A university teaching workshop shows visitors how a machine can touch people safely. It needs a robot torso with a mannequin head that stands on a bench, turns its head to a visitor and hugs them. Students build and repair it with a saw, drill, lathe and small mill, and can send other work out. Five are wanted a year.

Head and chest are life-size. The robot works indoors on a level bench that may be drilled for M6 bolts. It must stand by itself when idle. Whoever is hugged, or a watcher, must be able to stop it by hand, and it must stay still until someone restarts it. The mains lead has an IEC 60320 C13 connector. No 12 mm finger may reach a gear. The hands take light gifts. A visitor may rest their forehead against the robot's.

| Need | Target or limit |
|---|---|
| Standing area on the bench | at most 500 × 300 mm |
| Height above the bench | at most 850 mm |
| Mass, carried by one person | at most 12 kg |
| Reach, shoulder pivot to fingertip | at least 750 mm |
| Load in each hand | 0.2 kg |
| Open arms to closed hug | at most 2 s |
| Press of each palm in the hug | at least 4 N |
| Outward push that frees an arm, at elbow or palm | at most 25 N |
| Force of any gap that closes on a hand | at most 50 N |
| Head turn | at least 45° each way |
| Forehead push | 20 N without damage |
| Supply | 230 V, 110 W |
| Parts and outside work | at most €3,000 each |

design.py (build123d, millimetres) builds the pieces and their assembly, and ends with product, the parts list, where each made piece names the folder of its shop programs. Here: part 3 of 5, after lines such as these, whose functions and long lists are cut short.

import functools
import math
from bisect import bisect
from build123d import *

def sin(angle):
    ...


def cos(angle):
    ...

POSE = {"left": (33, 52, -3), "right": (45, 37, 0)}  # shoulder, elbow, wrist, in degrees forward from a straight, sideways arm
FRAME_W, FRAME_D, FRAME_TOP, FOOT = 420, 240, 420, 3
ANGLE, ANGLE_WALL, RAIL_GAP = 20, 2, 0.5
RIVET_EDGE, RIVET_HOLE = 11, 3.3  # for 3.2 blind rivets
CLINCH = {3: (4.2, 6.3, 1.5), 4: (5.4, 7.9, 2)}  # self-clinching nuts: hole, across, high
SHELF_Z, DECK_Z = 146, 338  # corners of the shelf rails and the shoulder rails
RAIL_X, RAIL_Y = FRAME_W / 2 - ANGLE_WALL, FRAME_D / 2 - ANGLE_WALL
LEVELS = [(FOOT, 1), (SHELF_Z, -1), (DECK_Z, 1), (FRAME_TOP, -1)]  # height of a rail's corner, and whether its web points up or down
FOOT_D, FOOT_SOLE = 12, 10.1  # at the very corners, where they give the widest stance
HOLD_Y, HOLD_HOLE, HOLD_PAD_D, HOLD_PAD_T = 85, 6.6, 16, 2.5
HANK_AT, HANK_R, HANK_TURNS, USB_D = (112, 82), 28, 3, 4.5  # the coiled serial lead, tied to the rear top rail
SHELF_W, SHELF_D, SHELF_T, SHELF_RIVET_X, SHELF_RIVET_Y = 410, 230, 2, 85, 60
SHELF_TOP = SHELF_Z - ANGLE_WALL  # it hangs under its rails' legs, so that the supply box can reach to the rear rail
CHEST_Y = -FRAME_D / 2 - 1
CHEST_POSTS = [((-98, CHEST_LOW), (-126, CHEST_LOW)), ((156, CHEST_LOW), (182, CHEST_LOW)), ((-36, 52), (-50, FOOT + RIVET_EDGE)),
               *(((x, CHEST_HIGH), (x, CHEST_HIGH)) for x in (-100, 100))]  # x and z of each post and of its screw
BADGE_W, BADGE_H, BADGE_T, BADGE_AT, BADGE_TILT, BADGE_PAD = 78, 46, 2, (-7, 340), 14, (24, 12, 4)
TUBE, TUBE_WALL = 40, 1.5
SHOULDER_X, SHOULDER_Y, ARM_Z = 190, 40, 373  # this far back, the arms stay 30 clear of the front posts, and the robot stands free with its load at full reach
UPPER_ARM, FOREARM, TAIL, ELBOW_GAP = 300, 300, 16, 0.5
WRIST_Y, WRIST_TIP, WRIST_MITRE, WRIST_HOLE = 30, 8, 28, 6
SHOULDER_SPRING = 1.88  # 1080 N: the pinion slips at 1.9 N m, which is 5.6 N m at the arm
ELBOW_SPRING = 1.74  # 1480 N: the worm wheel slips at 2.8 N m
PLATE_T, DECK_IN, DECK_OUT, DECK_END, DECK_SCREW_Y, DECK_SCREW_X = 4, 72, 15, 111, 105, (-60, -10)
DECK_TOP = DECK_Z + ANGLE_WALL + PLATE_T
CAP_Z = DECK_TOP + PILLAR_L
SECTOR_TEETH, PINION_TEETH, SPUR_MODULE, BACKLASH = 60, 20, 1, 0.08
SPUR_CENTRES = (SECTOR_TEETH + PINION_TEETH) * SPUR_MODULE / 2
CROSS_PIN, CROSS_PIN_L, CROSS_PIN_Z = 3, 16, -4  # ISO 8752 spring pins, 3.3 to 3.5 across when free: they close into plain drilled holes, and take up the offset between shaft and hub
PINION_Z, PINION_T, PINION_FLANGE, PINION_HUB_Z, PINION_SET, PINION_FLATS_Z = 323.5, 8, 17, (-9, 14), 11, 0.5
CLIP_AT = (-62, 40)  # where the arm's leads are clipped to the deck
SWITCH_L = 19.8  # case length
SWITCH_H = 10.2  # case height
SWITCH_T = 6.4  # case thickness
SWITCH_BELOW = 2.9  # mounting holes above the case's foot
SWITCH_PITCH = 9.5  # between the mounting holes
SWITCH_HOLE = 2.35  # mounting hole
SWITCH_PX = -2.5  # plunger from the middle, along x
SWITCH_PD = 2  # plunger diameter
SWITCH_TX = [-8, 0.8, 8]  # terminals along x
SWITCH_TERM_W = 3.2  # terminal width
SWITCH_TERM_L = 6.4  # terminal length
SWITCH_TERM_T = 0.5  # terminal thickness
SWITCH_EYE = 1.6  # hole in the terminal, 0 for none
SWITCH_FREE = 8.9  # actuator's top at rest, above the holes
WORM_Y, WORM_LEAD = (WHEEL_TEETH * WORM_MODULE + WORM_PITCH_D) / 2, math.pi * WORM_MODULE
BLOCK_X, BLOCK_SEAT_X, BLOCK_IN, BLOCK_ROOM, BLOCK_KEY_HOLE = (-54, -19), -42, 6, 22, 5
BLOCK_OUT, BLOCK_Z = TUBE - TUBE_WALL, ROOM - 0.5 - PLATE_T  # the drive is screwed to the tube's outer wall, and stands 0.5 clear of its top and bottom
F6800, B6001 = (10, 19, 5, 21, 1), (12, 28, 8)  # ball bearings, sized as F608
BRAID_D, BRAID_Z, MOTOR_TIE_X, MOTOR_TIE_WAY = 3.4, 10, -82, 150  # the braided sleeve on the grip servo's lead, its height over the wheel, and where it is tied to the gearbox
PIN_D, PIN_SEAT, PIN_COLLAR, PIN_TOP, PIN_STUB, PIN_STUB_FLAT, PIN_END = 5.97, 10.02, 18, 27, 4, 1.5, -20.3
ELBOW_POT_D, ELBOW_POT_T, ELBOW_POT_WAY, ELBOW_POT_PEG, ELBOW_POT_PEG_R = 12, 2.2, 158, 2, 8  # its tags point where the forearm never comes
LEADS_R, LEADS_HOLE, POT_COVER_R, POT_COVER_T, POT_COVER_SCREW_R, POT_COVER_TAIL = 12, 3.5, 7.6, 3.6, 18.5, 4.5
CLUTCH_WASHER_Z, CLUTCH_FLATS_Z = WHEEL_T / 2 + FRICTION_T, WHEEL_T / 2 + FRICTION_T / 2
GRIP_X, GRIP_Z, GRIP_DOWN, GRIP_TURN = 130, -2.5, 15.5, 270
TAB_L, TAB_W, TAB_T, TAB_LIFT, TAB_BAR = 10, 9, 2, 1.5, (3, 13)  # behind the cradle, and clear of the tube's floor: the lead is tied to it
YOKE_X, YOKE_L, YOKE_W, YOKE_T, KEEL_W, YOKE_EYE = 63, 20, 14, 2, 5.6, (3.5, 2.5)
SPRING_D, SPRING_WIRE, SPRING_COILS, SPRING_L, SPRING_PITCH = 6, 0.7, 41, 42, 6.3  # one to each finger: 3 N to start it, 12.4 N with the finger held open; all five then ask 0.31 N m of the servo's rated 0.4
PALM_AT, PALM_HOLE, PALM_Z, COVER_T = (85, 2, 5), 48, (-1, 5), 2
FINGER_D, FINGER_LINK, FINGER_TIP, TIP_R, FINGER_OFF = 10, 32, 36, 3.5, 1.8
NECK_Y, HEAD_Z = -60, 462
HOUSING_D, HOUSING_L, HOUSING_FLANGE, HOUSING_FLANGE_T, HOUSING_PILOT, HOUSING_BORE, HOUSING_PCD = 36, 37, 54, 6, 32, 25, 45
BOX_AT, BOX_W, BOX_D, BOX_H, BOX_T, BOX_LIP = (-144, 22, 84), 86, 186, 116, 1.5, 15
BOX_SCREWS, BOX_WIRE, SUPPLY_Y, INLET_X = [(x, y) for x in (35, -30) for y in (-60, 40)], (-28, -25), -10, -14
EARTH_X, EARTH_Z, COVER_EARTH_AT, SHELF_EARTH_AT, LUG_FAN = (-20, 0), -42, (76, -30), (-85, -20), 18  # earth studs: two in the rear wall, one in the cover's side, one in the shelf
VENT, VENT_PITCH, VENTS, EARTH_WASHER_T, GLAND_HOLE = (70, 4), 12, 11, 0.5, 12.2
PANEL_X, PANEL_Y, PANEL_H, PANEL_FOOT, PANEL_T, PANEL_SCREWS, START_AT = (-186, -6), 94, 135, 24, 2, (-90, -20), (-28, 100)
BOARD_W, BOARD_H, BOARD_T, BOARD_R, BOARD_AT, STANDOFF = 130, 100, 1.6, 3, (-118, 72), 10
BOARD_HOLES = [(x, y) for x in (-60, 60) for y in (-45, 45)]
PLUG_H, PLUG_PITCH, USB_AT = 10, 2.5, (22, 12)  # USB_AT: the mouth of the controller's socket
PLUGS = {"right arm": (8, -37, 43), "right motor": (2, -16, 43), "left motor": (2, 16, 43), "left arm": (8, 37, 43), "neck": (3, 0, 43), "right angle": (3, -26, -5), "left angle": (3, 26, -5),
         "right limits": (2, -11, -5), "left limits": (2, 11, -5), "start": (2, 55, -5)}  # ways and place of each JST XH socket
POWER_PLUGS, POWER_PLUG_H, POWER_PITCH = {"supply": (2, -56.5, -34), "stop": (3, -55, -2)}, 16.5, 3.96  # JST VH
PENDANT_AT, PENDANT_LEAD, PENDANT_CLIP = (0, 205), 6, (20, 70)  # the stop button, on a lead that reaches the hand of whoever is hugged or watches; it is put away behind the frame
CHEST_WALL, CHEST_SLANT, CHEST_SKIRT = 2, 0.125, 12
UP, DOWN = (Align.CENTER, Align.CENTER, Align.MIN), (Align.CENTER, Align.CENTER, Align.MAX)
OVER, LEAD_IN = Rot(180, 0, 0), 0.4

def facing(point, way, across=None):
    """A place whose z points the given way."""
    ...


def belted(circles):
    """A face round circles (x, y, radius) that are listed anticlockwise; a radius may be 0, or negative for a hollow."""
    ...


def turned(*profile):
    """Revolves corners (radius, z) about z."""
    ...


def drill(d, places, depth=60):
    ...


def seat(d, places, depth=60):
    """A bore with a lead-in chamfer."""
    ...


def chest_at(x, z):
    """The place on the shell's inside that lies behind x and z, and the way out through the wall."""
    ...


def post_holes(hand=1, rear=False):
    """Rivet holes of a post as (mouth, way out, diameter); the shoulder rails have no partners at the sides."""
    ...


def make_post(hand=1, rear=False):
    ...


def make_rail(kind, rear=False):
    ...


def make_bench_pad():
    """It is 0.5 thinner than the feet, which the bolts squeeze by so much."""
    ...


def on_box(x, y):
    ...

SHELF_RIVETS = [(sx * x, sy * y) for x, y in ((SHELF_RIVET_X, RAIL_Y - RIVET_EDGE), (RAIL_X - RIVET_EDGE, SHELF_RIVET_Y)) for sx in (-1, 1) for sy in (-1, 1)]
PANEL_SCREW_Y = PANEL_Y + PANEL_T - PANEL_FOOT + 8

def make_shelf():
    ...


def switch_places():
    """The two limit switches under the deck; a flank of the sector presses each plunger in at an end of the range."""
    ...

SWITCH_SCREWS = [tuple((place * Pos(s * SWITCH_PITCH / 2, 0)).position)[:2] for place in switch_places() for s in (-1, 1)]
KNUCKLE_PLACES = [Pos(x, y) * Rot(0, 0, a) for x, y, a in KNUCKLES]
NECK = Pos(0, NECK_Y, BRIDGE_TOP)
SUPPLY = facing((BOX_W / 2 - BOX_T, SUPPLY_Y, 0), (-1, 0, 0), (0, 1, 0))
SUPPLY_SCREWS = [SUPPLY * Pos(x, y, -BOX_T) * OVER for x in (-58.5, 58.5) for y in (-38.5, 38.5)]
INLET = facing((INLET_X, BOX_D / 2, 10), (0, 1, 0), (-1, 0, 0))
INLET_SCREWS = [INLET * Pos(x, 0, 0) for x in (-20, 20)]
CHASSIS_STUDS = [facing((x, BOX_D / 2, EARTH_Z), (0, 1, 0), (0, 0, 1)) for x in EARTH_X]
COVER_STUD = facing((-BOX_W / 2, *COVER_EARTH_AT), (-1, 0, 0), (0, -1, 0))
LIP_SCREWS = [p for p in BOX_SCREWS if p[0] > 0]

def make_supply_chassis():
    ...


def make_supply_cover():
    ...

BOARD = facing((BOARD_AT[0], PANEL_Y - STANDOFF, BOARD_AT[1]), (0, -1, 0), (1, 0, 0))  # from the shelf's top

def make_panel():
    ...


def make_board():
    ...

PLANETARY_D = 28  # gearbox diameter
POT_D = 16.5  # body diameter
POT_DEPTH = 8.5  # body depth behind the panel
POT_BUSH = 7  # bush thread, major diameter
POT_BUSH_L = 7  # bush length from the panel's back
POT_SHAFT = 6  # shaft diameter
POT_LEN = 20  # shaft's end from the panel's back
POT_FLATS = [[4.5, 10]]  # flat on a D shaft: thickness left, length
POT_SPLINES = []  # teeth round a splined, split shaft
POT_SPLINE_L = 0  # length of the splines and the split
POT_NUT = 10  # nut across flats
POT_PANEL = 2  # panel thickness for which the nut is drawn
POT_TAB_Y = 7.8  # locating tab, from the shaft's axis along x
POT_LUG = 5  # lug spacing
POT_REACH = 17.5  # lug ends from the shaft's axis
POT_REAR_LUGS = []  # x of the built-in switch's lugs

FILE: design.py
def make_pot_body():
    with BuildPart() as body:
        with Locations((0, 0, -POT_DEPTH / 2)):
            Cylinder(POT_D / 2, POT_DEPTH)
        fillet(body.edges().sort_by(Axis.Z)[0], 0.8)
        with Locations((0, -POT_REACH / 2 + 2.5, -2.6)):  # the track's board, with the lugs riveted on
            Box(3 * POT_LUG - 1, POT_REACH - 5, 1.4)
        with Locations(*[(x, -POT_REACH / 2, -3.55) for x in (-POT_LUG, 0, POT_LUG)]):
            Box(2.2, POT_REACH, 0.5)
        with Locations(*[(x, 1 - POT_REACH, -3.55) for x in (-POT_LUG, 0, POT_LUG)]):
            Cylinder(0.6, 1, mode=Mode.SUBTRACT)
        for x in POT_REAR_LUGS:  # lugs of the built-in switch
            with Locations((x, 0, -POT_DEPTH - 2.5)):
                Box(2.2, 0.5, 5)
        with Locations((0, 0, POT_BUSH_L / 2)):
            Cylinder(POT_BUSH / 2, POT_BUSH_L)
        chamfer(body.edges().sort_by(Axis.Z)[-1], 0.3)
        with Locations((POT_TAB_Y, 0, 0.5)):
            Box(0.9, 2.4, 2)  # bent from the front plate
        with Locations((0, 0, -1.5)):
            Cylinder(POT_SHAFT / 2 + 0.06, POT_BUSH_L + 2, align=(Align.CENTER, Align.CENTER, Align.MIN), mode=Mode.SUBTRACT)
    return body.part


def make_pot_shaft():
    with BuildPart() as shaft:
        with Locations((0, 0, POT_LEN / 2 - 0.7)):
            Cylinder(POT_SHAFT / 2, POT_LEN + 1.4)
        chamfer(shaft.edges().sort_by(Axis.Z)[-1], 0.5)
        for thick, length in POT_FLATS:
            with Locations((0, thick - POT_SHAFT / 2 + 5, POT_LEN - length / 2)):
                Box(10, 10, length, mode=Mode.SUBTRACT)
        for teeth in POT_SPLINES:
            with Locations((0, 0, POT_LEN - POT_SPLINE_L / 2)):
                Box(1, 10, POT_SPLINE_L, mode=Mode.SUBTRACT)  # the split lets the knob spring on
                with PolarLocations(POT_SHAFT / 2, teeth, start_angle=180 / teeth):
                    Box(0.5, 0.4, POT_SPLINE_L, mode=Mode.SUBTRACT)
    return shaft.part


def make_pot_nut():
    with BuildPart() as nut:
        with BuildSketch(Plane.XY.offset(POT_PANEL)):
            Circle(POT_NUT / 2 + 0.8)  # washer
        extrude(amount=0.5)
        with BuildSketch(Plane.XY.offset(POT_PANEL + 0.5)):
            RegularPolygon(POT_NUT / 2, 6, major_radius=False)
        extrude(amount=2)
        with Locations((0, 0, POT_PANEL)):
            Cylinder(POT_BUSH / 2 + 0.03, 10, mode=Mode.SUBTRACT)
    return nut.part


SERVO_CL = 40.4  # case length
SERVO_W = 20  # case width
SERVO_EARS = 54.5  # length over the ears
SERVO_ET = 2.5  # ear thickness
SERVO_HX = 49.5  # pitch of the ear holes along the case
SERVO_HY = 10  # pitch of the ear holes across the case; 0 if one hole an ear
SERVO_HOLE = 4.4  # ear hole
SERVO_UP = 10  # case top above the ears' underside
SERVO_DOWN = 26.7  # case bottom below the ears' underside
SERVO_AX = 10.1  # output's axis from the nearer end of the case
SERVO_BOSS = 13  # collar round the output, diameter
SERVO_BH = 1.6  # collar's height
SERVO_GEAR = 10  # second round cover beside the collar, diameter
SERVO_SPLINE = 5.9  # output spline's outer diameter
SERVO_TEETH = 25  # spline teeth
SERVO_SH = 3.8  # spline's height above the collar
SERVO_SCREW = 3  # horn screw's thread
SERVO_WIRE = 1.3  # width of one wire in the flat lead


def make_servo_case(down=SERVO_DOWN):
    mid = SERVO_AX - SERVO_CL / 2
    with BuildPart() as case:
        with Locations((mid, 0, (SERVO_UP - down) / 2)):
            Box(SERVO_CL, SERVO_W, SERVO_UP + down)
        fillet(case.edges().filter_by(Axis.Z), SERVO_W * 0.05)
        for z in (SERVO_UP - 0.28 * (SERVO_UP + down) * 0.5, 0.25 * SERVO_UP - 0.75 * down):  # seams between lid, middle and floor
            with BuildSketch(Plane.XY.offset(z)):
                with Locations((mid, 0)):
                    Rectangle(SERVO_CL + 1, SERVO_W + 1)
                    Rectangle(SERVO_CL - 0.5, SERVO_W - 0.5, mode=Mode.SUBTRACT)
            extrude(amount=0.25, mode=Mode.SUBTRACT)
        with BuildSketch():
            with Locations((mid, 0)):
                RectangleRounded(SERVO_EARS, SERVO_W, SERVO_W * 0.08)
                with Locations(*[(x, y) for x in (-SERVO_HX / 2, SERVO_HX / 2) for y in (-SERVO_HY / 2, SERVO_HY / 2)]):
                    Circle(SERVO_HOLE / 2, mode=Mode.SUBTRACT)
        extrude(amount=SERVO_ET)
        with Locations((0, 0, SERVO_UP + SERVO_BH / 2)):
            Cylinder(SERVO_BOSS / 2, SERVO_BH)
        with Locations((-SERVO_BOSS / 2 - SERVO_GEAR * 0.15, 0, SERVO_UP + SERVO_BH / 2)):
            Cylinder(SERVO_GEAR / 2, SERVO_BH)
        with Locations((0, 0, SERVO_UP + SERVO_BH)):
            Hole(SERVO_SPLINE / 2 + 0.2, 2)
        with Locations((SERVO_AX, 0, 4 - down)):
            Box(3, 3 * SERVO_WIRE + 0.6, SERVO_WIRE + 0.6, mode=Mode.SUBTRACT)  # where the lead comes out
    return case.part


def make_servo_output():
    low, top = SERVO_UP + SERVO_BH - 2, SERVO_UP + SERVO_BH + SERVO_SH
    with BuildPart() as output:
        with Locations((0, 0, (low + top) / 2)):
            Cylinder(SERVO_SPLINE / 2, top - low)
        with Locations((0, 0, top - SERVO_SH / 2 + 0.2)):
            with PolarLocations(SERVO_SPLINE / 2, SERVO_TEETH):
                Box(0.1 * SERVO_SPLINE, 1.3 * SERVO_SPLINE / SERVO_TEETH, SERVO_SH - 0.4, mode=Mode.SUBTRACT)  # between the teeth
        with Locations((0, 0, top)):
            Hole(SERVO_SCREW / 2, SERVO_SH + 1)
    return output.part


PSU_L = 159  # length
PSU_W = 97  # width
PSU_H = 30  # height
PSU_HOLES = [[-58.5, -38.5], [-58.5, 38.5], [58.5, -38.5], [58.5, 38.5]]  # threaded holes in the base, x and y
PSU_THREAD = 3  # their thread
PSU_SCREW_IN = 2  # how deep a screw may enter the base
PSU_ENDS = 7  # screw terminals
PSU_PITCH = 9.5  # terminals, centre to centre
PSU_STEP = 17  # length of the terminals' end
PSU_VENTS = [16, 10]  # ventilation holes along and across
PSU_VENT_X = -8.5  # middle of the ventilation holes
PSU_FAN = []  # fan diameter; none if it cools by itself


def make_psu_supply():
    edge = PSU_L / 2 - PSU_STEP  # the cover ends here, the terminals begin
    side = -PSU_W / 2 + 3 + PSU_ENDS * PSU_PITCH / 2  # middle of the terminals
    low = Align.CENTER, Align.CENTER, Align.MIN
    with BuildPart() as supply:
        with Locations((-PSU_STEP / 2, 0, 0)):
            Box(PSU_L - PSU_STEP, PSU_W, PSU_H, align=low)
        Box(PSU_L, PSU_W, 1.5, align=low)
        with Locations((edge + PSU_STEP / 2 - 1, side, 0)):
            Box(PSU_STEP - 2, PSU_ENDS * PSU_PITCH + 1.5, PSU_H - 13, align=low)
        with Locations(*[(edge + PSU_STEP / 2 - 1, side + (k - PSU_ENDS / 2) * PSU_PITCH, 0) for k in range(PSU_ENDS + 1)]):
            Box(PSU_STEP - 2, 1.5, PSU_H - 5, align=low)
        with Locations(*[(edge + PSU_STEP / 2, side + (k + 0.5 - PSU_ENDS / 2) * PSU_PITCH, PSU_H - 13) for k in range(PSU_ENDS)]):
            Cylinder(PSU_PITCH * 0.35, 2.5, align=low)  # terminal screws
        with Locations(*[(edge + PSU_STEP / 2, side + (k + 0.5 - PSU_ENDS / 2) * PSU_PITCH, PSU_H - 10.5) for k in range(PSU_ENDS)]):
            Box(PSU_PITCH * 0.6, 1, 1.6, mode=Mode.SUBTRACT)
        with Locations(Location((edge, PSU_W / 2 - 5, PSU_H / 2), (0, 90, 0))):
            Cylinder(2.5, 4, align=low)  # trims the output voltage
        with Locations((PSU_VENT_X, 0, PSU_H)):
            with GridLocations(8, 8, *PSU_VENTS):
                Cylinder(2.5, 2, mode=Mode.SUBTRACT)
        for fan in PSU_FAN:
            with BuildSketch(Plane.XY.offset(PSU_H)):
                with Locations((-PSU_L / 2 + fan / 2 + 8, 0)):
                    for r in (1, 0.78, 0.56):
                        Circle(r * fan / 2)
                        Circle(r * fan / 2 - 4, mode=Mode.SUBTRACT)
                    Rectangle(fan, 3, mode=Mode.SUBTRACT)
                    Rectangle(3, fan, mode=Mode.SUBTRACT)
            extrude(amount=-1, mode=Mode.SUBTRACT)
        with Locations(*[(x, y, 0) for x, y in PSU_HOLES]):
            Cylinder(PSU_THREAD / 2, PSU_SCREW_IN, align=low, mode=Mode.SUBTRACT)
    return supply.part


IEC_W = 50  # overall width
IEC_H = 51.5  # overall height
IEC_CORE = 31  # width of the flange without its screw lugs
IEC_T = 3  # flange thickness
IEC_CUT_W = 27.5  # cut-out width
IEC_CUT_H = 47.5  # cut-out height
IEC_CUT_R = 2  # largest corner radius of the cut-out
IEC_SCREWS = [-20, 20]  # screws from the middle, along x; none if it snaps in
IEC_SCREW = 3.4  # screw hole, countersunk for M3
IEC_CLIPS = []  # sides with a snap, -1 and 1; none if it is screwed
IEC_PANEL = 5  # panel thickness (snap-in: exact, screwed: the most)
IEC_INLET_Y = -13.5  # middle of the inlet from the middle of the cut-out
IEC_FUSE_Y = [0.3]  # middle of the fuse drawer; none without a fuse
IEC_SWITCH_Y = 14  # middle of the switch
IEC_TILT = 9  # the rocker's tilt to either side
IEC_BEHIND = 24  # depth of the body behind the panel's outside
IEC_TAB = 4.8  # tab width, 0.8 thick
IEC_TAB_L = 8  # tab length


def make_iec_inlet():
    floor = IEC_T - 16.5  # the pins stand on it
    with BuildPart() as inlet:
        with BuildSketch():
            RectangleRounded(IEC_CORE, IEC_H, 2)
            for x in IEC_SCREWS:
                with Locations((x, 0)):
                    Circle(IEC_W / 2 - abs(x))
            make_hull()
        extrude(amount=IEC_T)
        with BuildSketch():
            RectangleRounded(IEC_CUT_W - 0.4, IEC_CUT_H - 0.4, IEC_CUT_R + 0.3)
        extrude(amount=-IEC_BEHIND)
        with BuildSketch(Plane.XY.offset(IEC_T)):
            with Locations((0, IEC_INLET_Y)):
                Polygon((-12.3, -8.3), (12.3, -8.3), (12.3, 3.3), (7.3, 8.3), (-7.3, 8.3), (-12.3, 3.3), align=None)
        extrude(amount=-16.5, mode=Mode.SUBTRACT)
        with Locations((-7, IEC_INLET_Y - 2, floor - 0.5), (7, IEC_INLET_Y - 2, floor - 0.5), (0, IEC_INLET_Y + 2, floor - 0.5)):
            Box(2, 4, 15.5, align=(Align.CENTER, Align.CENTER, Align.MIN))
        with Locations((-7, IEC_INLET_Y - 2, -IEC_BEHIND), (7, IEC_INLET_Y - 2, -IEC_BEHIND), (0, IEC_INLET_Y + 2, -IEC_BEHIND), *[(x, IEC_SWITCH_Y + y, -IEC_BEHIND) for x in (-4, 4) for y in (-3.5, 3.5)]):
            Box(0.8, IEC_TAB, 2 * IEC_TAB_L)
        with Locations((0, IEC_SWITCH_Y, IEC_T)):
            Box(19.2, 13, 18, mode=Mode.SUBTRACT)  # the rocker's well
        for x in IEC_SCREWS:
            with Locations((x, 0, IEC_T)):
                CounterSinkHole(IEC_SCREW / 2, 3.2)
        for side in IEC_CLIPS:  # snaps that spring out behind the panel
            with BuildSketch(Plane.XZ):
                Polygon((side * (IEC_CUT_W / 2 - 0.5), -IEC_PANEL - 0.1), (side * (IEC_CUT_W / 2 + 1), -IEC_PANEL - 0.1), (side * (IEC_CUT_W / 2 - 0.5), -IEC_PANEL - 7), align=None)
            extrude(amount=4, both=True)
        for y in IEC_FUSE_Y:
            with BuildSketch(Plane.XY.offset(IEC_T)):
                with Locations((0, y)):
                    Rectangle(24, 8)
                    Rectangle(23, 7, mode=Mode.SUBTRACT)
                with Locations((0, y - 3)):
                    Rectangle(7, 2)  # notch to pull the drawer out
            extrude(amount=-1.5, mode=Mode.SUBTRACT)
    return inlet.part


def make_iec_rocker():
    with BuildPart() as rocker:
        with BuildSketch(Plane.XZ):
            Polygon((-8.8, 3.2), (0, 1.8), (8.8, 3.2), (8.2, -3), (-8.2, -3), align=None)
        extrude(amount=6.3, both=True)
    return rocker.part.moved(Location((0, IEC_SWITCH_Y, IEC_T - 1), (0, -IEC_TILT, 0)))


ESTOP_D = 22  # threaded body in the hole
ESTOP_COLLAR = 29.5  # collar diameter
ESTOP_COLLAR_H = 11  # collar height
ESTOP_HEAD = 40  # mushroom head diameter
ESTOP_HEAD_H = 19  # head height
ESTOP_RISE = 39  # head's top above the panel, without a key
ESTOP_TRAVEL = 5  # travel to the latch
ESTOP_KEY_D = 0  # lock barrel in the head, 0 for twist release
ESTOP_PANEL = 2  # panel thickness that it is drawn for
ESTOP_MAX_PANEL = 5  # thickest panel
ESTOP_NUT = 29  # fixing ring diameter
ESTOP_NUT_H = 6  # fixing ring height
ESTOP_DEEP = 47  # depth behind the panel's front, without solder tabs
ESTOP_BLOCK_W = 10  # width of one contact block
ESTOP_BLOCK_L = 38  # length of the contact blocks
ESTOP_BLOCKS = 1  # contact blocks side by side
ESTOP_SCREW = 5.5  # head of a terminal screw, turned from behind (0: solder tabs)
ESTOP_TERM_W = 0  # solder tab's width (0: screw terminals)
ESTOP_TERM_T = 0  # solder tab's thickness
ESTOP_TERM_L = 0  # solder tab's length


def make_estop_body():
    with BuildPart() as body:
        Cylinder(ESTOP_COLLAR / 2, ESTOP_COLLAR_H, align=(Align.CENTER, Align.CENTER, Align.MIN))
        fillet(body.edges().group_by(Axis.Z)[-1], 1.2)
        Cylinder(ESTOP_D / 2, ESTOP_MAX_PANEL + ESTOP_NUT_H + 2, rotation=(180, 0, 0), align=(Align.CENTER, Align.CENTER, Align.MIN))
        with Locations((0, 0, ESTOP_COLLAR_H)):
            Cylinder(0.41 * ESTOP_D + 0.15, 2 * ESTOP_TRAVEL + 2, mode=Mode.SUBTRACT)  # the head's stem slides here
    return body.part

def make_estop_head():
    with BuildPart() as head:
        with Locations((0, 0, ESTOP_RISE - ESTOP_HEAD_H / 2)):
            Cylinder(ESTOP_HEAD / 2, ESTOP_HEAD_H)
        fillet(head.edges().group_by(Axis.Z)[-1], 0.5 * ESTOP_HEAD_H)
        fillet(head.edges().group_by(Axis.Z)[0], 1.5)
        with Locations((0, 0, ESTOP_COLLAR_H - 0.8)):
            Cylinder(0.41 * ESTOP_D, ESTOP_RISE - ESTOP_COLLAR_H - 2, align=(Align.CENTER, Align.CENTER, Align.MIN))
        if ESTOP_KEY_D:
            with Locations((0, 0, ESTOP_RISE - 1)):
                Cylinder(ESTOP_KEY_D / 2, 5, align=(Align.CENTER, Align.CENTER, Align.MIN))
            with Locations((0, 0, ESTOP_RISE + 4)):
                Box(2, 0.55 * ESTOP_KEY_D, 6, mode=Mode.SUBTRACT)  # keyway
        else:
            with BuildSketch(Plane.XY.offset(ESTOP_RISE)):  # arrows that show the way to turn
                for a in (0, 120, 240):
                    SlotArc(CenterArc((0, 0), 0.19 * ESTOP_HEAD, a, 60), 0.035 * ESTOP_HEAD)
                    with Locations(Location((0.19 * ESTOP_HEAD * math.cos(math.radians(a)), 0.19 * ESTOP_HEAD * math.sin(math.radians(a)), 0), (0, 0, a + 30))):
                        RegularPolygon(0.07 * ESTOP_HEAD, 3)
            extrude(amount=-0.7, mode=Mode.SUBTRACT)
    return head.part


def make_estop_nut():
    with BuildPart() as nut:
        with Locations((0, 0, -ESTOP_PANEL - ESTOP_NUT_H / 2)):
            Cylinder(ESTOP_NUT / 2, ESTOP_NUT_H)
            with PolarLocations(ESTOP_NUT / 2, 12):
                Cylinder(0.05 * ESTOP_NUT, ESTOP_NUT_H, mode=Mode.SUBTRACT)
            Cylinder(ESTOP_D / 2, ESTOP_NUT_H, mode=Mode.SUBTRACT)
    return nut.part


def make_estop_contacts():
    top = -ESTOP_MAX_PANEL - ESTOP_NUT_H - 2
    with BuildPart() as contacts:
        with Locations((0, 0, top - 3)):
            Box(ESTOP_COLLAR, ESTOP_COLLAR, 6)  # coupling on the body's end
        fillet(contacts.edges().filter_by(Axis.Z), 2)
        with Locations((0, 0, (top - 6 - ESTOP_DEEP) / 2)):
            with GridLocations(ESTOP_BLOCK_W, 0, ESTOP_BLOCKS, 1):
                Box(ESTOP_BLOCK_W - 0.3, ESTOP_BLOCK_L, ESTOP_DEEP + top - 6)
        if ESTOP_SCREW:
            with GridLocations(ESTOP_BLOCK_W, ESTOP_BLOCK_L, ESTOP_BLOCKS, 2):
                with Locations((0, 0, 8 - ESTOP_DEEP)):
                    Box(4.5, 12, 4.5, mode=Mode.SUBTRACT)  # the wire goes in at the block's end
            with GridLocations(ESTOP_BLOCK_W, ESTOP_BLOCK_L - 10, ESTOP_BLOCKS, 2):
                with Locations((0, 0, -ESTOP_DEEP)):
                    Cylinder(ESTOP_SCREW / 2 + 0.5, 6, mode=Mode.SUBTRACT)
                with Locations((0, 0, 2.2 - ESTOP_DEEP)):
                    Cylinder(ESTOP_SCREW / 2, 2.4)  # terminal screw, sunk
                with Locations((0, 0, 1 - ESTOP_DEEP)):
                    Box(ESTOP_SCREW, 1, 1.6, mode=Mode.SUBTRACT)
        else:
            with Locations((0, 0, -ESTOP_DEEP - ESTOP_TERM_L / 2)):
                with GridLocations(ESTOP_BLOCK_W, ESTOP_BLOCK_L - 1.6 * ESTOP_TERM_W, ESTOP_BLOCKS, 2):
                    Box(ESTOP_TERM_W, ESTOP_TERM_T, ESTOP_TERM_L)
    return contacts.part


PENDANT_A = 68  # the stop button's box, square
PENDANT_H = 53  # its height
PENDANT_BASE_H = 27  # height of the base
PENDANT_R = 5  # radius of its corners
PENDANT_GLAND = facing((PENDANT_A / 2, 0, PENDANT_BASE_H / 2), (1, 0, 0), (0, 1, 0))


def pendant_half(low, high, floor):
    """A half of the box, whose room is shifted up or down by its floor."""
    for wall, mode in ((0, Mode.ADD), (ESTOP_PANEL, Mode.SUBTRACT)):
        with BuildSketch(Plane.XY.offset(low + floor * wall), mode=Mode.PRIVATE) as section:
            RectangleRounded(PENDANT_A - 2 * wall, PENDANT_A - 2 * wall, PENDANT_R - wall)
        extrude(section.sketch, high - low, mode=mode)


def make_pendant_base():
    with BuildPart() as base:
        pendant_half(0, PENDANT_BASE_H, 1)
        drill(GLAND_HOLE, [PENDANT_GLAND], ESTOP_PANEL)
    return base.part


def make_pendant_lid():
    with BuildPart() as lid:
        pendant_half(PENDANT_BASE_H, PENDANT_H, -1)
        fillet(lid.edges().group_by(Axis.Z)[-1], ESTOP_PANEL)
        drill(ESTOP_D + 0.3, [(0, 0, PENDANT_H)])
    return lid.part


START_BARREL = 16  # barrel thread, major diameter
START_HEAD = 18  # head diameter
START_HEAD_H = 2  # head height
START_D = 12  # button diameter
START_RAISE = 0.3  # how far the button stands above the head
START_TRAVEL = 2.5  # button travel
START_THREAD_L = 15  # threaded length behind the panel's front
START_DEPTH = 26  # depth behind the panel's front, without the tabs
START_TABS = [-4, 0, 4]  # tabs' places along x
START_TAB_L = 7  # tab length
START_NUT = 18  # nut across flats


def make_start_body():
    with BuildPart() as body:
        Cylinder(START_HEAD / 2, START_HEAD_H, align=UP)
        chamfer(body.edges().sort_by(Axis.Z)[-1], 0.8)
        Cylinder(START_BARREL / 2, START_THREAD_L, align=DOWN)
        Cylinder(START_BARREL / 2 - 1, START_DEPTH, align=DOWN)  # plastic switch block
        with Locations(*[(x, 0, -START_DEPTH) for x in START_TABS]):
            Box(0.5, 2.8, START_TAB_L, align=DOWN)
        drill(START_D + 0.2, [(0, 0, START_HEAD_H)], 2.6 + START_TRAVEL)
    return body.part


def make_start_button():
    with BuildPart() as button:
        with Locations((0, 0, START_HEAD_H - 2.5)):
            Cylinder(START_D / 2, 2.5 + START_RAISE, align=UP)
        fillet(button.edges().sort_by(Axis.Z)[-1], 0.25)
    return button.part


CIRCLIP_T = 1  # ring thickness
CIRCLIP_LUG = 3.3  # height of the lugs, across the ring
CIRCLIP_B = 1.8  # ring's width opposite the gap
CIRCLIP_HOLE = 1.7  # plier holes
CIRCLIP_WIDE = 3.4  # width of a lug, along the ring
CIRCLIP_GROOVE = 11.5  # groove diameter
CIRCLIP_GAP = 3.3  # gap between the lugs, fitted


def make_circlip_ring():
    inner = CIRCLIP_GROOVE / 2  # it sits on the groove's floor
    across = CIRCLIP_GAP / 2 + CIRCLIP_WIDE / 2  # from the middle to a plier hole
    with BuildPart() as ring:
        with BuildSketch() as flat:
            with Locations((0, 0.2 * CIRCLIP_B)):
                Circle(inner + 0.8 * CIRCLIP_B)  # off centre: the ring thins towards its lugs
            with Locations((-across, -0.6 * inner), (across, -0.6 * inner)):
                Rectangle(CIRCLIP_WIDE, inner + CIRCLIP_LUG, align=(Align.CENTER, Align.MAX))
            Circle(inner + CIRCLIP_LUG, mode=Mode.INTERSECT)
            Circle(inner, mode=Mode.SUBTRACT)
            Rectangle(CIRCLIP_GAP, inner + 2 * CIRCLIP_LUG, align=(Align.CENTER, Align.MAX), mode=Mode.SUBTRACT)
            fillet(flat.vertices(), 0.15 * CIRCLIP_B)
            down = math.sqrt((inner + CIRCLIP_LUG - CIRCLIP_HOLE) ** 2 - across**2)
            with Locations((-across, -down), (across, -down)):
                Circle(CIRCLIP_HOLE / 2, mode=Mode.SUBTRACT)  # for the pliers
        extrude(amount=CIRCLIP_T)
    return ring.part


RIVET_D = 3.2  # body diameter
RIVET_GRIP = 2 * ANGLE_WALL  # stack that it is set in
RIVET_HEAD = 6.7  # head diameter
RIVET_RIM = 0.45  # thickness of the head's rim, over the sheet
RIVET_CROWN = 1.3  # height of the head over the sheet
RIVET_SINK = 0.0  # depth of the 120 degree countersink, 0 for a dome head
RIVET_BULB = 4.6  # diameter of the set blind end
RIVET_MANDREL = 2  # mandrel diameter


def make_rivet_body():
    bore, back = RIVET_MANDREL / 2, -RIVET_GRIP
    with BuildPart() as body:
        with BuildSketch(Plane.XZ):
            with BuildLine():
                Polyline((RIVET_HEAD / 2, RIVET_RIM), (RIVET_HEAD / 2, 0), (RIVET_D / 2, -RIVET_SINK), (RIVET_D / 2, back))
                Spline((RIVET_D / 2, back), (RIVET_BULB / 2, back - 0.4 * RIVET_D), (0.54 * RIVET_D, back - RIVET_D), tangents=((1, 0), (-0.2, -1)))  # swollen by the mandrel
                Polyline((0.54 * RIVET_D, back - RIVET_D), (bore, back - RIVET_D), (bore, RIVET_CROWN))
                ThreePointArc((bore, RIVET_CROWN), (0.32 * RIVET_HEAD, RIVET_RIM + 0.72 * (RIVET_CROWN - RIVET_RIM)), (RIVET_HEAD / 2, RIVET_RIM))
            make_face()
        revolve(axis=Axis.Z)
    return body.part


def make_rivet_mandrel():
    top, tail = 0.3 * RIVET_CROWN, -RIVET_GRIP - RIVET_D
    with BuildPart() as mandrel:
        with Locations((0, 0, (top + tail) / 2)):
            Cylinder(RIVET_MANDREL / 2, top - tail)  # broken off inside the head
        with Locations((0, 0, tail - 0.2 * RIVET_D)):
            Cylinder(0.46 * RIVET_D, 0.4 * RIVET_D)
        fillet(mandrel.edges().group_by(Axis.Z)[0], 0.25 * RIVET_D)
    return mandrel.part


LUG_HOLE = 4.3  # hole in the ring
LUG_B = 8  # ring's outer diameter
LUG_T = 0.75  # ring thickness
LUG_F = 7  # from the stud's axis to the sleeve
LUG_H = 10  # sleeve length
LUG_BARREL = 3.3  # barrel's outer diameter; its bore is BARREL - 2 T
LUG_BARRELL = 4.8  # barrel length
LUG_SLEEVE = 4.3  # sleeve diameter before crimping


def make_lug_terminal():
    with BuildPart() as terminal:
        with BuildSketch():
            Circle(LUG_B / 2)
            with Locations((LUG_F / 2 - 0.1, 0)):
                Rectangle(LUG_F - 0.2, 0.85 * LUG_BARREL)  # the neck, which runs into the barrel
            Circle(LUG_HOLE / 2, mode=Mode.SUBTRACT)
        extrude(amount=LUG_T)
        with BuildSketch(Plane.YZ.offset(LUG_F - 0.8)):
            with Locations((0, LUG_BARREL / 2)):
                Circle(LUG_BARREL / 2)
                Circle(LUG_BARREL / 2 - LUG_T, mode=Mode.SUBTRACT)
        extrude(amount=LUG_BARRELL)
    return terminal.part


def make_lug_sleeve():
    with BuildPart() as sleeve:
        with BuildSketch(Plane.YZ.offset(LUG_F)):
            with Locations((0, LUG_BARREL / 2)):
                Circle(LUG_SLEEVE / 2)
                Circle(LUG_BARREL / 2 + 0.03, mode=Mode.SUBTRACT)
        extrude(amount=LUG_H)
        fillet(sleeve.edges().filter_by(GeomType.CIRCLE).group_by(Axis.X)[-1].sort_by(SortBy.RADIUS)[-1], 0.2)
    return sleeve.part


CLIP_D = 6  # diameter of the cable or bundle that it holds
CLIP_W = 10  # width of the band
CLIP_T = 1.2  # thickness of the band
CLIP_BEND = 1  # inner radius of the upper leg's bend
CLIP_HOLE = 4.4  # screw hole
CLIP_HX = 11.0  # from the cable's axis to the screw
CLIP_END = 16.0  # from the cable's axis to the legs' end


def make_clip_band():
    r, b = CLIP_D / 2 + CLIP_T / 2, CLIP_BEND + CLIP_T / 2  # to the middle of the band: the loop, the upper leg's bend
    zl, zu = r + CLIP_T / 2, 1.5 * CLIP_T + 0.2
    fall = math.asin((zl - zu - b) / (r + b))
    xb = (r + b) * math.cos(fall)
    deg = math.degrees(fall)
    with BuildPart() as band:
        with BuildLine(Plane.XZ) as path:
            Line((CLIP_END, CLIP_T / 2), (0, CLIP_T / 2))
            CenterArc((0, zl), r, -90, -270 - deg)
            CenterArc((xb, zu + b), b, 180 - deg, 90 + deg)
            Line((xb, zu), (CLIP_END, zu))
        with BuildSketch(Plane(origin=(CLIP_END, 0, CLIP_T / 2), x_dir=(0, 1, 0), z_dir=(-1, 0, 0))):
            Rectangle(CLIP_W, CLIP_T)
        sweep(path=path.line)
        with Locations((CLIP_HX, 0)):
            Cylinder(CLIP_HOLE / 2, 10, mode=Mode.SUBTRACT)
        fillet(band.edges().filter_by(Axis.Z).group_by(Axis.X)[-1], 0.4 * CLIP_W)  # the legs' rounded ends
    return band.part


DISC_OD = 20  # outside
DISC_ID = 10.2  # inside
DISC_T = 0.8  # thickness
DISC_L0 = 1.35  # height, unloaded
DISC_H0 = 0.55  # height of the cone, travel to flat


def make_disc_disc():
    with BuildPart() as disc:
        with BuildSketch(Plane.XZ):  # the cone's section; T is measured upright, so that L0 = H0 + T
            Polygon((DISC_OD / 2, 0), (DISC_OD / 2, DISC_T), (DISC_ID / 2, DISC_L0), (DISC_ID / 2, DISC_H0), align=None)
            fillet(vertices(), 0.12 * DISC_T)
        revolve(axis=Axis.Z)
    return disc.part


def make_switch_case():
    top = SWITCH_H - SWITCH_BELOW
    with BuildPart() as case:
        with Locations((0, top - SWITCH_H / 2, SWITCH_T / 2)):
            Box(SWITCH_L, SWITCH_H, SWITCH_T)
        chamfer(case.edges().filter_by(Axis.Z), 0.4)
        with Locations((-SWITCH_PITCH / 2, 0, SWITCH_T / 2), (SWITCH_PITCH / 2, 0, SWITCH_T / 2)):
            Cylinder(SWITCH_HOLE / 2, SWITCH_T, mode=Mode.SUBTRACT)
        with Locations(Location((SWITCH_PX, top - 1, SWITCH_T / 2), (90, 0, 0))):
            Cylinder(SWITCH_PD / 2 + 0.05, 2.4, mode=Mode.SUBTRACT)  # the plunger's guide
        with BuildSketch(Plane.XY.offset(SWITCH_T - 1.2)):
            with Locations((0, top - SWITCH_H / 2)):
                Rectangle(SWITCH_L, SWITCH_H)
                Rectangle(SWITCH_L - 0.4, SWITCH_H - 0.4, mode=Mode.SUBTRACT)
        extrude(amount=0.15, mode=Mode.SUBTRACT)  # joint of case and cover
    return case.part


def make_switch_plunger():
    foot = SWITCH_H - SWITCH_BELOW - 1.2
    with BuildPart() as plunger:
        with Locations(Location((SWITCH_PX, (SWITCH_FREE + foot) / 2, SWITCH_T / 2), (90, 0, 0))):
            Cylinder(SWITCH_PD / 2, SWITCH_FREE - foot)
        fillet(plunger.edges().group_by(Axis.Y)[-1], SWITCH_PD / 5)
    return plunger.part


def make_switch_terminals():
    with BuildPart() as tabs:
        with Locations(*[(x, -SWITCH_BELOW - SWITCH_TERM_L / 2, SWITCH_T / 2) for x in SWITCH_TX]):
            Box(SWITCH_TERM_T, SWITCH_TERM_L, SWITCH_TERM_W)
        if SWITCH_EYE:
            with Locations(*[Location((x, -SWITCH_BELOW - SWITCH_TERM_L + 2.2, SWITCH_T / 2), (0, 90, 0)) for x in SWITCH_TX]):
                Cylinder(SWITCH_EYE / 2, 2, mode=Mode.SUBTRACT)
    return tabs.part


NUT_M3, NUT_M4 = (3, 5.5, 2.4), (4, 7, 3.2)  # thread, across flats, high
HEADS = {"ISO7380": {2.5: (4.7, 1.3, 1.5), 3: (5.7, 1.65, 2), 4: (7.6, 2.2, 2.5), 5: (9.5, 2.75, 3)}, "ISO4762": {3: (5.5, 3, 2.5), 4: (7, 4, 3)}, "ISO10642": {3: (6.7, 1.86, 2)},
         "ISO7045": {2: (4, 1.6, 0), 3: (5.6, 2.4, 0)}, "TAPPING": {2: (3.8, 1.6, 0), 2.9: (5.5, 2.4, 0), 3.5: (6.6, 2.9, 0)}, "ISO4026": {3: (3, 0, 1.5), 4: (4, 0, 2), 5: (5, 0, 2.5)}}  # across, high, key


@functools.cache
def make_screw(size):
    kind, thread = size.split()
    d, length = map(float, thread.lstrip("M").split("x"))
    across, high, key = HEADS[kind][d]
    r, point = d / 2, (0.8 * d, 0.4 * d) if kind == "TAPPING" else (0.12 * d, 0.12 * d)
    head = {"ISO7380": [(r, 0), (across / 2, 0), (across / 2, 0.15 * high), (0.3 * across, high, 0.3 * across), (0, high)], "ISO10642": [(r, -high), (across / 2, 0), (0, 0)], "ISO4026": [(r, 0), (0, 0)],
            "ISO4762": [(r, 0), (across / 2, 0), (across / 2, high, 0.1 * d), (0, high)]}.get(kind, [(r, 0), (across / 2, 0), (across / 2, high, 0.6 * high), (0, high)])
    with BuildPart() as screw:
        turned((0, -length), (r - point[1], -length), (r, point[0] - length), *head)
        with BuildSketch(Plane.XY.offset(head[-1][1])):
            if key:
                RegularPolygon(key / 2, 6, major_radius=False)
            else:
                Rectangle(0.55 * across, 0.13 * across)
                Rectangle(0.13 * across, 0.55 * across)
        extrude(amount=-0.4 * d, mode=Mode.SUBTRACT)
    return screw.part


def make_nut(d, flats, high):
    with BuildPart() as nut:
        with BuildSketch():
            RegularPolygon(flats / 2, 6, major_radius=False)
            Circle(d / 2, mode=Mode.SUBTRACT)
        extrude(amount=high)
    return nut.part


def make_ring(bore, outside, high, flange=0, flange_t=0):
    """Washers, spacers and bushes; a flange lies on z = 0, with the body below it."""
    with BuildPart() as part:
        with Locations((0, 0, flange_t - high if flange else 0)):
            Cylinder(outside / 2, high, align=UP)
        if flange:
            Cylinder(flange / 2, flange_t, align=UP)
        drill(bore, [(0, 0, high)])
        if flange:
            seat(bore, [(0, 0, flange_t)])
    return part.part


def make_race(bore, outside, wide):
    with BuildPart() as race:
        add(make_ring(bore, outside, wide))
        chamfer(race.edges().filter_by(GeomType.CIRCLE), 0.2)
    return race.part


def make_dowel(d, length):
    with BuildPart() as dowel:
        Cylinder(d / 2, length, align=UP)
        chamfer(dowel.edges().filter_by(GeomType.CIRCLE), 0.1 * d)
    return dowel.part


def make_spring_pin():
    """As it sits in its hole, with its slot in the line of the load."""
    r, wall, lead, slot = CROSS_PIN / 2, 0.6, 0.6, 0.4
    with BuildPart() as pin:
        turned((r - wall, 0), (r - wall / 2, 0), (r, lead), (r, CROSS_PIN_L - lead), (r - wall / 2, CROSS_PIN_L), (r - wall, CROSS_PIN_L))
        Box(slot, r, CROSS_PIN_L, align=(Align.CENTER, Align.MAX, Align.MIN), mode=Mode.SUBTRACT)
    return pin.part


def make_insert():
    with BuildPart() as insert:
        Cylinder(2.5, 6, align=DOWN)
        drill(4, [(0, 0, 0)])
    return insert.part


def make_clinch_nut(d):
    hole, across, high = CLINCH[d]
    with BuildPart() as nut:
        Cylinder(across / 2, high, align=UP)
        Cylinder(hole / 2, 0.9, align=DOWN)
        drill(d, [(0, 0, high)])
    return nut.part


def make_foot():
    with BuildPart() as foot:
        Cone(FOOT_SOLE / 2, FOOT_D / 2, FOOT, align=DOWN)
    return foot.part


def make_finger_spring():
    coils = (SPRING_COILS + 1) * SPRING_WIRE
    with BuildPart() as spring:
        with BuildSketch(Plane.YZ.offset((SPRING_L - coils) / 2)):
            Circle(SPRING_D / 2)
            Circle(SPRING_D / 2 - SPRING_WIRE, mode=Mode.SUBTRACT)
        extrude(amount=coils)
        with BuildSketch(Plane.XZ):
            with Locations((SPRING_L / 2, 0)):
                SlotOverall(SPRING_L, SPRING_D - 0.1)
                SlotOverall(SPRING_L - 2 * SPRING_WIRE, SPRING_D - 2 * SPRING_WIRE + 0.1, mode=Mode.SUBTRACT)
        extrude(amount=SPRING_WIRE / 2, both=True)
    return spring.part


def make_gland():
    with BuildPart() as gland:
        turned((0, -8), (6, -8), (6, 5.5), (8.4, 5.5), (8.4, 16), (6, 22), (0, 22))
        add(make_nut(12, 15, 3.5))
        drill(6.6, [(0, 0, 22)])
    return gland.part


TIE, LIGHT_TIE = (3.6, 1.2, (6.2, 6.4, 4.6)), (2.5, 1, (4.7, 5, 3.6))  # the strap's width and thickness, and the head


def make_cable_tie(sizes, held, head_at, head_way):
    """Drawn tight round circles (y, z, radius)."""
    wide, t, head = sizes
    with BuildPart() as tie:
        extrude(Plane.YZ * belted([(y, z, r + t) for y, z, r in held]), wide / 2, both=True)
        with Locations(facing((0, *head_at), (0, *head_way), (1, 0, 0))):
            Box(*head, align=UP)
        extrude(Plane.YZ * belted(held), wide, both=True, mode=Mode.SUBTRACT)
    return tie.part


def make_hank_tie():
    """Round the rear top rail and the coiled lead."""
    low, leg = FRAME_TOP - ANGLE, RAIL_Y - ANGLE
    held = [(RAIL_Y - ANGLE_WALL, low, 0), (RAIL_Y, low, 0), (RAIL_Y, FRAME_TOP, 0), (HANK_AT[1] + HANK_R, FRAME_TOP + (HANK_TURNS - 0.5) * USB_D, USB_D / 2), (leg, FRAME_TOP, 0), (leg, FRAME_TOP - ANGLE_WALL, 0)]
    return make_cable_tie(TIE, held, ((held[0][0] + leg) / 2, (low + held[-1][1]) / 2), (-1, -1))


BRAID_ON_MOTOR = [(PLANETARY_D + BRAID_D) / 2 * f(MOTOR_TIE_WAY) for f in (cos, sin)]


def make_motor_tie():
    """Round the elbow's gearbox and the grip servo's lead; its head lies in the tube's far corner."""
    r = PLANETARY_D / 2
    return make_cable_tie(LIGHT_TIE, [(0, 0, r), (*BRAID_ON_MOTOR, BRAID_D / 2)], (r * cos(45), -r * sin(45)), (1, -1))


def make_cradle_tie():
    """Round the cradle's tab and the lead on it."""
    y = TAB_W / 2
    return make_cable_tie(LIGHT_TIE, [(-y, -TAB_T, 0), (y, -TAB_T, 0), (y, 0, 0), (0, BRAID_D / 2, BRAID_D / 2), (-y, 0, 0)], (y, 0), (1, 0))


def make_elbow_pot_body():
    with BuildPart() as body:
        extrude(belted([(0, 0, ELBOW_POT_D / 2), (ELBOW_POT_PEG_R, 0, 2.5)]), -ELBOW_POT_T)
        with Locations((ELBOW_POT_PEG_R, 0, 0)):
            Cylinder(ELBOW_POT_PEG / 2, 1.5, align=UP)  # its locating peg
        with Locations((LEADS_R - 1, 0, 0.35 - ELBOW_POT_T)):
            Box(3, 3.6, 0.5)  # its three tags
        drill(6.1, [(0, 0, 0)])
        drill(9.1, [(0, 0, -0.65)], 0.9)
    return body.part


def make_elbow_pot_rotor():
    with BuildPart() as rotor:
        Cylinder(3, ELBOW_POT_T, align=DOWN)
        with Locations((0, 0, -0.7)):
            Cylinder(4.5, 0.8, align=DOWN)  # carries the wiper
        with BuildSketch():
            Circle(PIN_STUB / 2 + 0.01)
            split(bisect_by=Plane.YZ.offset(PIN_STUB_FLAT + 0.01), keep=Keep.BOTTOM)
        extrude(amount=-ELBOW_POT_T, mode=Mode.SUBTRACT)
    return rotor.part


def make_plug(ways):
    wide = (ways - 1) * PLUG_PITCH
    with BuildPart() as plug:
        Box(wide + 4.9, 5.75, 7, align=UP)
        Box(wide + 3.2, 4.1, PLUG_H, align=UP)
        with Locations((0, -2.9, 4.5)):
            Box(1, 1, 5, mode=Mode.SUBTRACT)  # the key
    return plug.part


def make_power_plug(ways):
    with BuildPart() as plug:
        Box((ways - 1) * POWER_PITCH + 3.9, 6.8, POWER_PLUG_H, align=UP)
        with Locations((0, 4.2, 3)):
            Box(5, 1.7, 10, align=UP)  # the latch
    return plug.part


def make_block(sizes):
    with BuildPart() as block:
        Box(*sizes, align=UP)
    return block.part


# ---------------------------------------------------------------- places
class Arm:
    """The frames along one arm. They are worked out for a left arm, and mirrored for the right one."""

    def __init__(self, name):
        self.name, self.side = name, 1 if name == "left" else -1
        self.shoulder, self.elbow, self.wrist = POSE[name]
        self.deck = Pos(SHOULDER_X, SHOULDER_Y, 0)
        self.shaft = self.deck * Rot(0, 0, -self.shoulder)
        self.pinion = self.deck * Pos(-SPUR_CENTRES, 0, PINION_Z) * Rot(0, 0, self.shoulder * SECTOR_TEETH / PINION_TEETH)
        self.motor = self.deck * facing((-SPUR_CENTRES, 0, DECK_TOP), (0, 0, -1), (0, 1, 0))
        self.upper = self.shaft * Pos(0, 0, ARM_Z)
        self.pin = self.upper * Pos(UPPER_ARM, -TUBE / 2, 0)
        self.worm = self.pin * facing((0, WORM_Y, 0), (1, 0, 0), (0, -1, 0))
        self.fore = self.pin * Rot(0, 0, -self.elbow)
        self.grip = self.fore * Pos(GRIP_X, TUBE / 2, GRIP_Z)
        self.yoke = self.grip * Pos(YOKE_X, 0, 0)
        self.tip = self.fore * Pos(FOREARM, WRIST_Y, 0)
        self.hand = self.tip * Rot(0, 0, -self.wrist)
        self.palm = self.hand * facing(PALM_AT, (0, -1, 0), (1, 0, 0))
        self.fingers = [[self.palm * place * Rot(-90, 0, 0) * Pos(k * FINGER_LINK, 0, 0) for k in range(3)] for place in KNUCKLE_PLACES]

    def put(self, place, even="y"):
        """The place of a piece that is symmetric along its own axis even, or is mirrored that way for the right arm."""
        x, z = (Vector(*self.way(place, *way)) * (-1 if name == even and self.side < 0 else 1) for name, way in (("x", (1, 0, 0)), ("z", (0, 0, 1))))
        return facing(self.at(place), z, x)

    def at(self, place, x=0, y=0, z=0):
        p = (place * Pos(x, y, z)).position
        return [self.side * p.X, p.Y, p.Z]

    def way(self, place, x, y, z):
        return [b - a for a, b in zip(self.at(place), self.at(place, x, y, z))]

    def axis(self, place, x, y, z):
        return [self.side * v for v in self.way(place, x, y, z)]


LEFT, RIGHT = ARMS = [Arm("left"), Arm("right")]
CORNERS = [Pos(sx * FRAME_W / 2, sy * FRAME_D / 2, FOOT) * Rot(0, 0, turn) for sx, sy, turn in ((-1, -1, 0), (1, 1, 180), (1, -1, 90), (-1, 1, 270))]
SHELF, BOX, CHEST_AT = Pos(0, 0, SHELF_TOP), Pos(*BOX_AT), Pos(0, CHEST_Y, 0)
HEAD = Pos(0, NECK_Y, HEAD_Z)
CHEST_FEET, CHEST_SCREWS = ([facing((x, -RAIL_Y, z), (0, -1, 0), (1, 0, 0)) for x, z in points] for points in zip(*CHEST_POSTS))
EARTH_STUDS = [  # under the screw's head, the sheet's thickness, and for each nut the ways of the lugs under it
    (BOX * CHASSIS_STUDS[0], BOX_T, [[LUG_FAN], [-LUG_FAN]]),  # the inlet's earth alone, then the supply's
    (BOX * CHASSIS_STUDS[1], BOX_T, [[LUG_FAN, -LUG_FAN]]),  # to the cover and to the frame
    (BOX * COVER_STUD, BOX_T, [[0]]),
    (SHELF * facing((*SHELF_EARTH_AT, -SHELF_T), (0, 0, -1), (-1, 0, 0)), SHELF_T, [[0]]),
]
PENDANT = Pos(*PENDANT_AT)
STOP_BUTTON = PENDANT * Pos(0, 0, PENDANT_H)
ELBOW_POT = Pos(0, 0, -BLOCK_Z - PLATE_T) * Rot(0, 0, ELBOW_POT_WAY)


def rails(level, sides=False):
    z, way = LEVELS[level]
    return [Rot(0, 0, turn) * Pos(0, -(RAIL_X if sides else RAIL_Y), z) * Rot(0, 90 - 90 * way, 0) for turn in ((90, 270) if sides else (0, 180))]


def frame_joints(level, sides=False):
    """The places of the fasteners that hold a level's front and rear rails, or its side rails."""
    z, way = LEVELS[level]
    places = [corner * facing(mouth, out) for k, corner in enumerate(CORNERS) for mouth, out, _ in post_holes(1 if k < 2 else -1, corner.position.Y > 0)]
    return [place for place in places if 0 < way * (place.position.Z - z) < ANGLE and (abs(Plane(place).z_dir.X) > 0.5) == sides]


def earth_stack(stud, sheet, tiers):
    """What goes on an earth stud, as (piece, place), from the bare metal outward. One serrated washer bites the sheet, and one locks each nut."""
    layers, stack = [("Earth washer", EARTH_WASHER_T, 0)], []
    for ways in tiers:
        layers += [*(("Earth lug", LUG_T, way) for way in ways), ("Earth washer", EARTH_WASHER_T, 0), ("Earth nut", NUT_M4[2], 0)]
    place = stud * OVER * Pos(0, 0, sheet)
    for name, high, way in layers:
        stack.append((name, place * Rot(0, 0, way)))
        place = place * Pos(0, 0, high)
    return stack


def badge_place():
    point, way = chest_at(*BADGE_AT)
    return CHEST_AT * Location(Plane(point + way * (CHEST_WALL - 0.1), x_dir=Vector(0, 0, 1).cross(way), z_dir=way)) * Rot(0, 0, BADGE_TILT)


def plug_place(name):
    return SHELF * BOARD * Pos(*(PLUGS | POWER_PLUGS)[name][1:], BOARD_T)


def on_arms(frame, places=(Location(),), even="y"):
    return [arm.put(getattr(arm, frame) * place, even) for arm in ARMS for place in places]


def at_height(z, points, turn=Location()):
    return [Pos(*p, z) * turn for p in points]


SCREWS = {"Deck screw": "ISO7380 M4x10", "Pillar screw": "ISO7380 M5x12", "Shoulder motor screw": "ISO10642 M3x6", "Pot bracket screw": "ISO7380 M3x6", "Switch screw": "ISO7045 M2x14",
          "Pinion set screw": "ISO4026 M4x5", "Clip screw": "ISO7380 M4x8", "Pot set screw": "ISO4026 M4x6", "Hub screw": "ISO7380 M4x10",
          "Block screw": "ISO7380 M4x8", "Cheek screw": "ISO10642 M3x10", "Elbow motor screw": "ISO10642 M3x10", "Mount screw": "ISO4762 M3x12", "Worm set screw": "ISO4026 M3x6", "Tongue screw": "ISO7380 M4x16",
          "Pot cover screw": "ISO10642 M3x8", "Cradle screw": "TAPPING 2.9x9.5", "Yoke screw": "TAPPING 2.9x6.5", "Chest foot screw": "ISO7380 M3x8", "Cover screw": "TAPPING 3.5x6.5",
          "Strap screw": "TAPPING 2.9x6.5", "Grip servo screw": "TAPPING 2.9x9.5", "Drum screw": "ISO7380 M3x6", "Wrist screw": "ISO7380 M4x12", "Leaf screw": "ISO7380 M4x10", "Palm screw": "ISO7380 M2.5x6",
          "Bridge screw": "ISO7380 M4x10", "Housing screw": "ISO7380 M4x8", "Neck servo screw": "ISO7380 M3x10", "Servo gear screw": "ISO7380 M3x6", "Neck set screw": "ISO4026 M4x6", "Plug screw": "TAPPING 2.9x19",
          "Chest screw": "ISO4762 M4x8", "Supply screw": "ISO7045 M3x3", "Inlet screw": "ISO10642 M3x8", "Earth screw": "ISO7380 M4x12", "Box screw": "TAPPING 3.5x9.5", "Panel screw": "ISO7380 M4x10",
          "Standoff screw": "ISO7380 M3x6", "Rail screw": "ISO7380 M3x6",
          "Guard screw": "ISO7380 M3x6", "Neck guard screw": "TAPPING 2.9x9.5"}  # set screws, clutch nuts and the machine screws of the arms and drives go in with medium thread locker


def screws(name, places):
    return [place * make_screw(SCREWS[name]) for place in places]


def copies(piece, places):
    return [place * piece for place in places]


if __name__ == "__main__":
    nut_m3, nut_m4 = make_nut(*NUT_M3), make_nut(*NUT_M4)
    under_deck = DECK_TOP - PLATE_T
    shoulder_seats = [Pos(0, 0, DECK_TOP), Pos(0, 0, CAP_Z) * OVER]
    worm_seats = [Pos(0, 0, BLOCK_X[1]), Pos(0, 0, BLOCK_SEAT_X) * OVER]
    neck_seats = [NECK * Pos(0, 0, -B6001[2]), NECK * Pos(0, 0, -HOUSING_L)]
    both_ends = [Location(), OVER]
    rivet_sets = {"bottom": frame_joints(0) + frame_joints(0, True), "shelf": at_height(SHELF_Z, SHELF_RIVETS), "shelf rails": frame_joints(1) + frame_joints(1, True), "shoulder": frame_joints(2), "top": frame_joints(3)}
    rivet_places = sum(rivet_sets.values(), [])
    rail_screws = frame_joints(3, True)  # the top side rails come off, so that the shoulder shafts can be drawn
    under_shelf = SHELF_TOP - SHELF_T
    nut_plates = [facing(((a[0] + b[0]) / 2, (a[1] + b[1]) / 2, DECK_TOP), (0, 0, 1), (b[0] - a[0], b[1] - a[1], 0)) for a, b in (SWITCH_SCREWS[:2], SWITCH_SCREWS[2:])]
    clips = [*on_arms("deck", [Pos(*CLIP_AT, DECK_TOP) * Rot(0, 0, 90)]), SHELF * Pos(*PENDANT_CLIP)]
    clip_screws = [place * Pos(CLIP_HX, 0, 2 * CLIP_T + 0.2) for place in clips]
    clutches = [*((place, ELBOW_SPRING) for place in on_arms("fore", [Pos(0, 0, CLUTCH_WASHER_Z)])), *((place, SHOULDER_SPRING) for place in on_arms("pinion", [OVER]))]
    glands = [SHELF * Pos(*on_box(*BOX_WIRE)), PENDANT * PENDANT_GLAND]
    earth_stacks = [earth_stack(*stud) for stud in EARTH_STUDS]
    earth = {name: [place for stack in earth_stacks for piece, place in stack if piece == name] for name in ("Earth washer", "Earth lug", "Earth nut")}
    switches = on_arms("deck", [place * Pos(0, 0, SWITCH_T / 2) for place in switch_places()], "z")
    switches = [place * Pos(0, 0, -SWITCH_T / 2) for place in switches]
    assembly = Compound(children=[
        CORNERS[0] * make_post(),  # Post A-1
        CORNERS[2] * make_post(-1),  # Post B-1
        CORNERS[1] * make_post(rear=True),  # Post C-1
        CORNERS[3] * make_post(-1, rear=True),  # Post D-1
        rails(0)[0] * make_rail("bottom"),  # Bottom rail-1
        rails(1)[0] * make_rail("shelf"),  # Shelf rail-1
        rails(2)[0] * make_rail("shoulder"),  # Shoulder rail-1
        rails(3)[0] * make_rail("top"),  # Top rail-1
        rails(0)[1] * make_rail("bottom", rear=True),  # Rear bottom rail-1
        rails(1)[1] * make_rail("shelf", rear=True),  # Rear shelf rail-1
        rails(2)[1] * make_rail("shoulder", rear=True),  # Rear shoulder rail-1
        rails(3)[1] * make_rail("top", rear=True),  # Rear top rail-1
        *copies(make_rail("side"), rails(0, True) + rails(1, True)),  # Side rail
        *copies(make_rail("top side"), rails(3, True)),  # Top side rail
        *copies(make_rivet_body(), rivet_places),  # Rivet
        *copies(make_rivet_mandrel(), rivet_places),  # Rivet mandrel
        *screws("Rail screw", rail_screws),  # Rail screw
        *copies(make_clinch_nut(3), [place * Pos(0, 0, -2 * ANGLE_WALL) * OVER for place in rail_screws]),  # Rail nut
        *copies(make_foot(), [Pos(sx * (FRAME_W - FOOT_D) / 2, sy * (FRAME_D - FOOT_D) / 2, FOOT) for sx in (-1, 1) for sy in (-1, 1)]),  # Foot
        *copies(make_bench_pad(), [Pos(sx * (RAIL_X - RIVET_EDGE), sy * HOLD_Y, FOOT - HOLD_PAD_T) for sx in (1, -1) for sy in (-1, 1)]),  # Bench pad
        Pos(HANK_AT[0], 0, 0) * make_hank_tie(),  # Cable tie-1
        Pos(0, 0, under_shelf) * make_shelf(),  # Shelf-1
        BOX * make_supply_chassis(),  # Supply chassis-1
        BOX * make_supply_cover(),  # Supply cover-1

        BOX * SUPPLY * make_psu_supply(),  # Power supply-1
        *screws("Supply screw", [BOX * place for place in SUPPLY_SCREWS]),  # Supply screw
        BOX * INLET * make_iec_inlet(),  # Mains inlet-1
        BOX * INLET * make_iec_rocker(),  # Mains rocker-1
        *screws("Inlet screw", [BOX * place * Pos(0, 0, IEC_T + 0.15) for place in INLET_SCREWS]),  # Inlet screw
        *copies(make_clinch_nut(3), [BOX * place * Pos(0, 0, -BOX_T) * OVER for place in INLET_SCREWS]),  # Inlet nut
        *screws("Earth screw", [stud for stud, _, _ in EARTH_STUDS]),  # Earth screw
        *copies(make_ring(4.3, 8, EARTH_WASHER_T), earth["Earth washer"]),  # Earth washer
        *copies(make_lug_terminal(), earth["Earth lug"]),  # Earth lug
        *copies(make_lug_sleeve(), earth["Earth lug"]),  # Earth lug sleeve
        *copies(nut_m4, earth["Earth nut"]),  # Earth nut
        *screws("Cover screw", [BOX * place for place in at_height(-BOX_H / 2, LIP_SCREWS, OVER)]),  # Cover screw
        *screws("Box screw", [BOX * place for place in at_height(BOX_H / 2 + SHELF_T, BOX_SCREWS)]),  # Box screw
        *copies(make_gland(), glands),  # Gland
        *copies(make_nut(12, 15, 2.8), [place * Pos(0, 0, -wall) * OVER for place, wall in zip(glands, (SHELF_T, ESTOP_PANEL))]),  # Gland nut
        SHELF * make_panel(),  # Panel-1
        *screws("Panel screw", [SHELF * Pos(x, PANEL_SCREW_Y, PANEL_T) for x in PANEL_SCREWS]),  # Panel screw
        *copies(nut_m4, [Pos(x, PANEL_SCREW_Y, under_shelf) * OVER for x in PANEL_SCREWS]),  # Panel nut
        *copies(make_ring(3, 6, STANDOFF), [SHELF * BOARD * Pos(*p, -STANDOFF) for p in BOARD_HOLES]),  # Standoff
        *screws("Standoff screw", [SHELF * BOARD * place for place in at_height(-STANDOFF - PANEL_T, BOARD_HOLES, OVER) + at_height(BOARD_T, BOARD_HOLES)]),  # Standoff screw
        SHELF * BOARD * make_board(),  # Control board-1
        *copies(make_plug(2), [plug_place(name) for name in PLUGS if PLUGS[name][0] == 2]),  # Two-way plug
        *copies(make_plug(3), [plug_place(name) for name in PLUGS if PLUGS[name][0] == 3]),  # Three-way plug
        plug_place("supply") * Pos(0, -1.4) * make_power_plug(2),  # Supply plug-1
        plug_place("stop") * Pos(0, -1.4) * make_power_plug(3),  # Stop plug-1
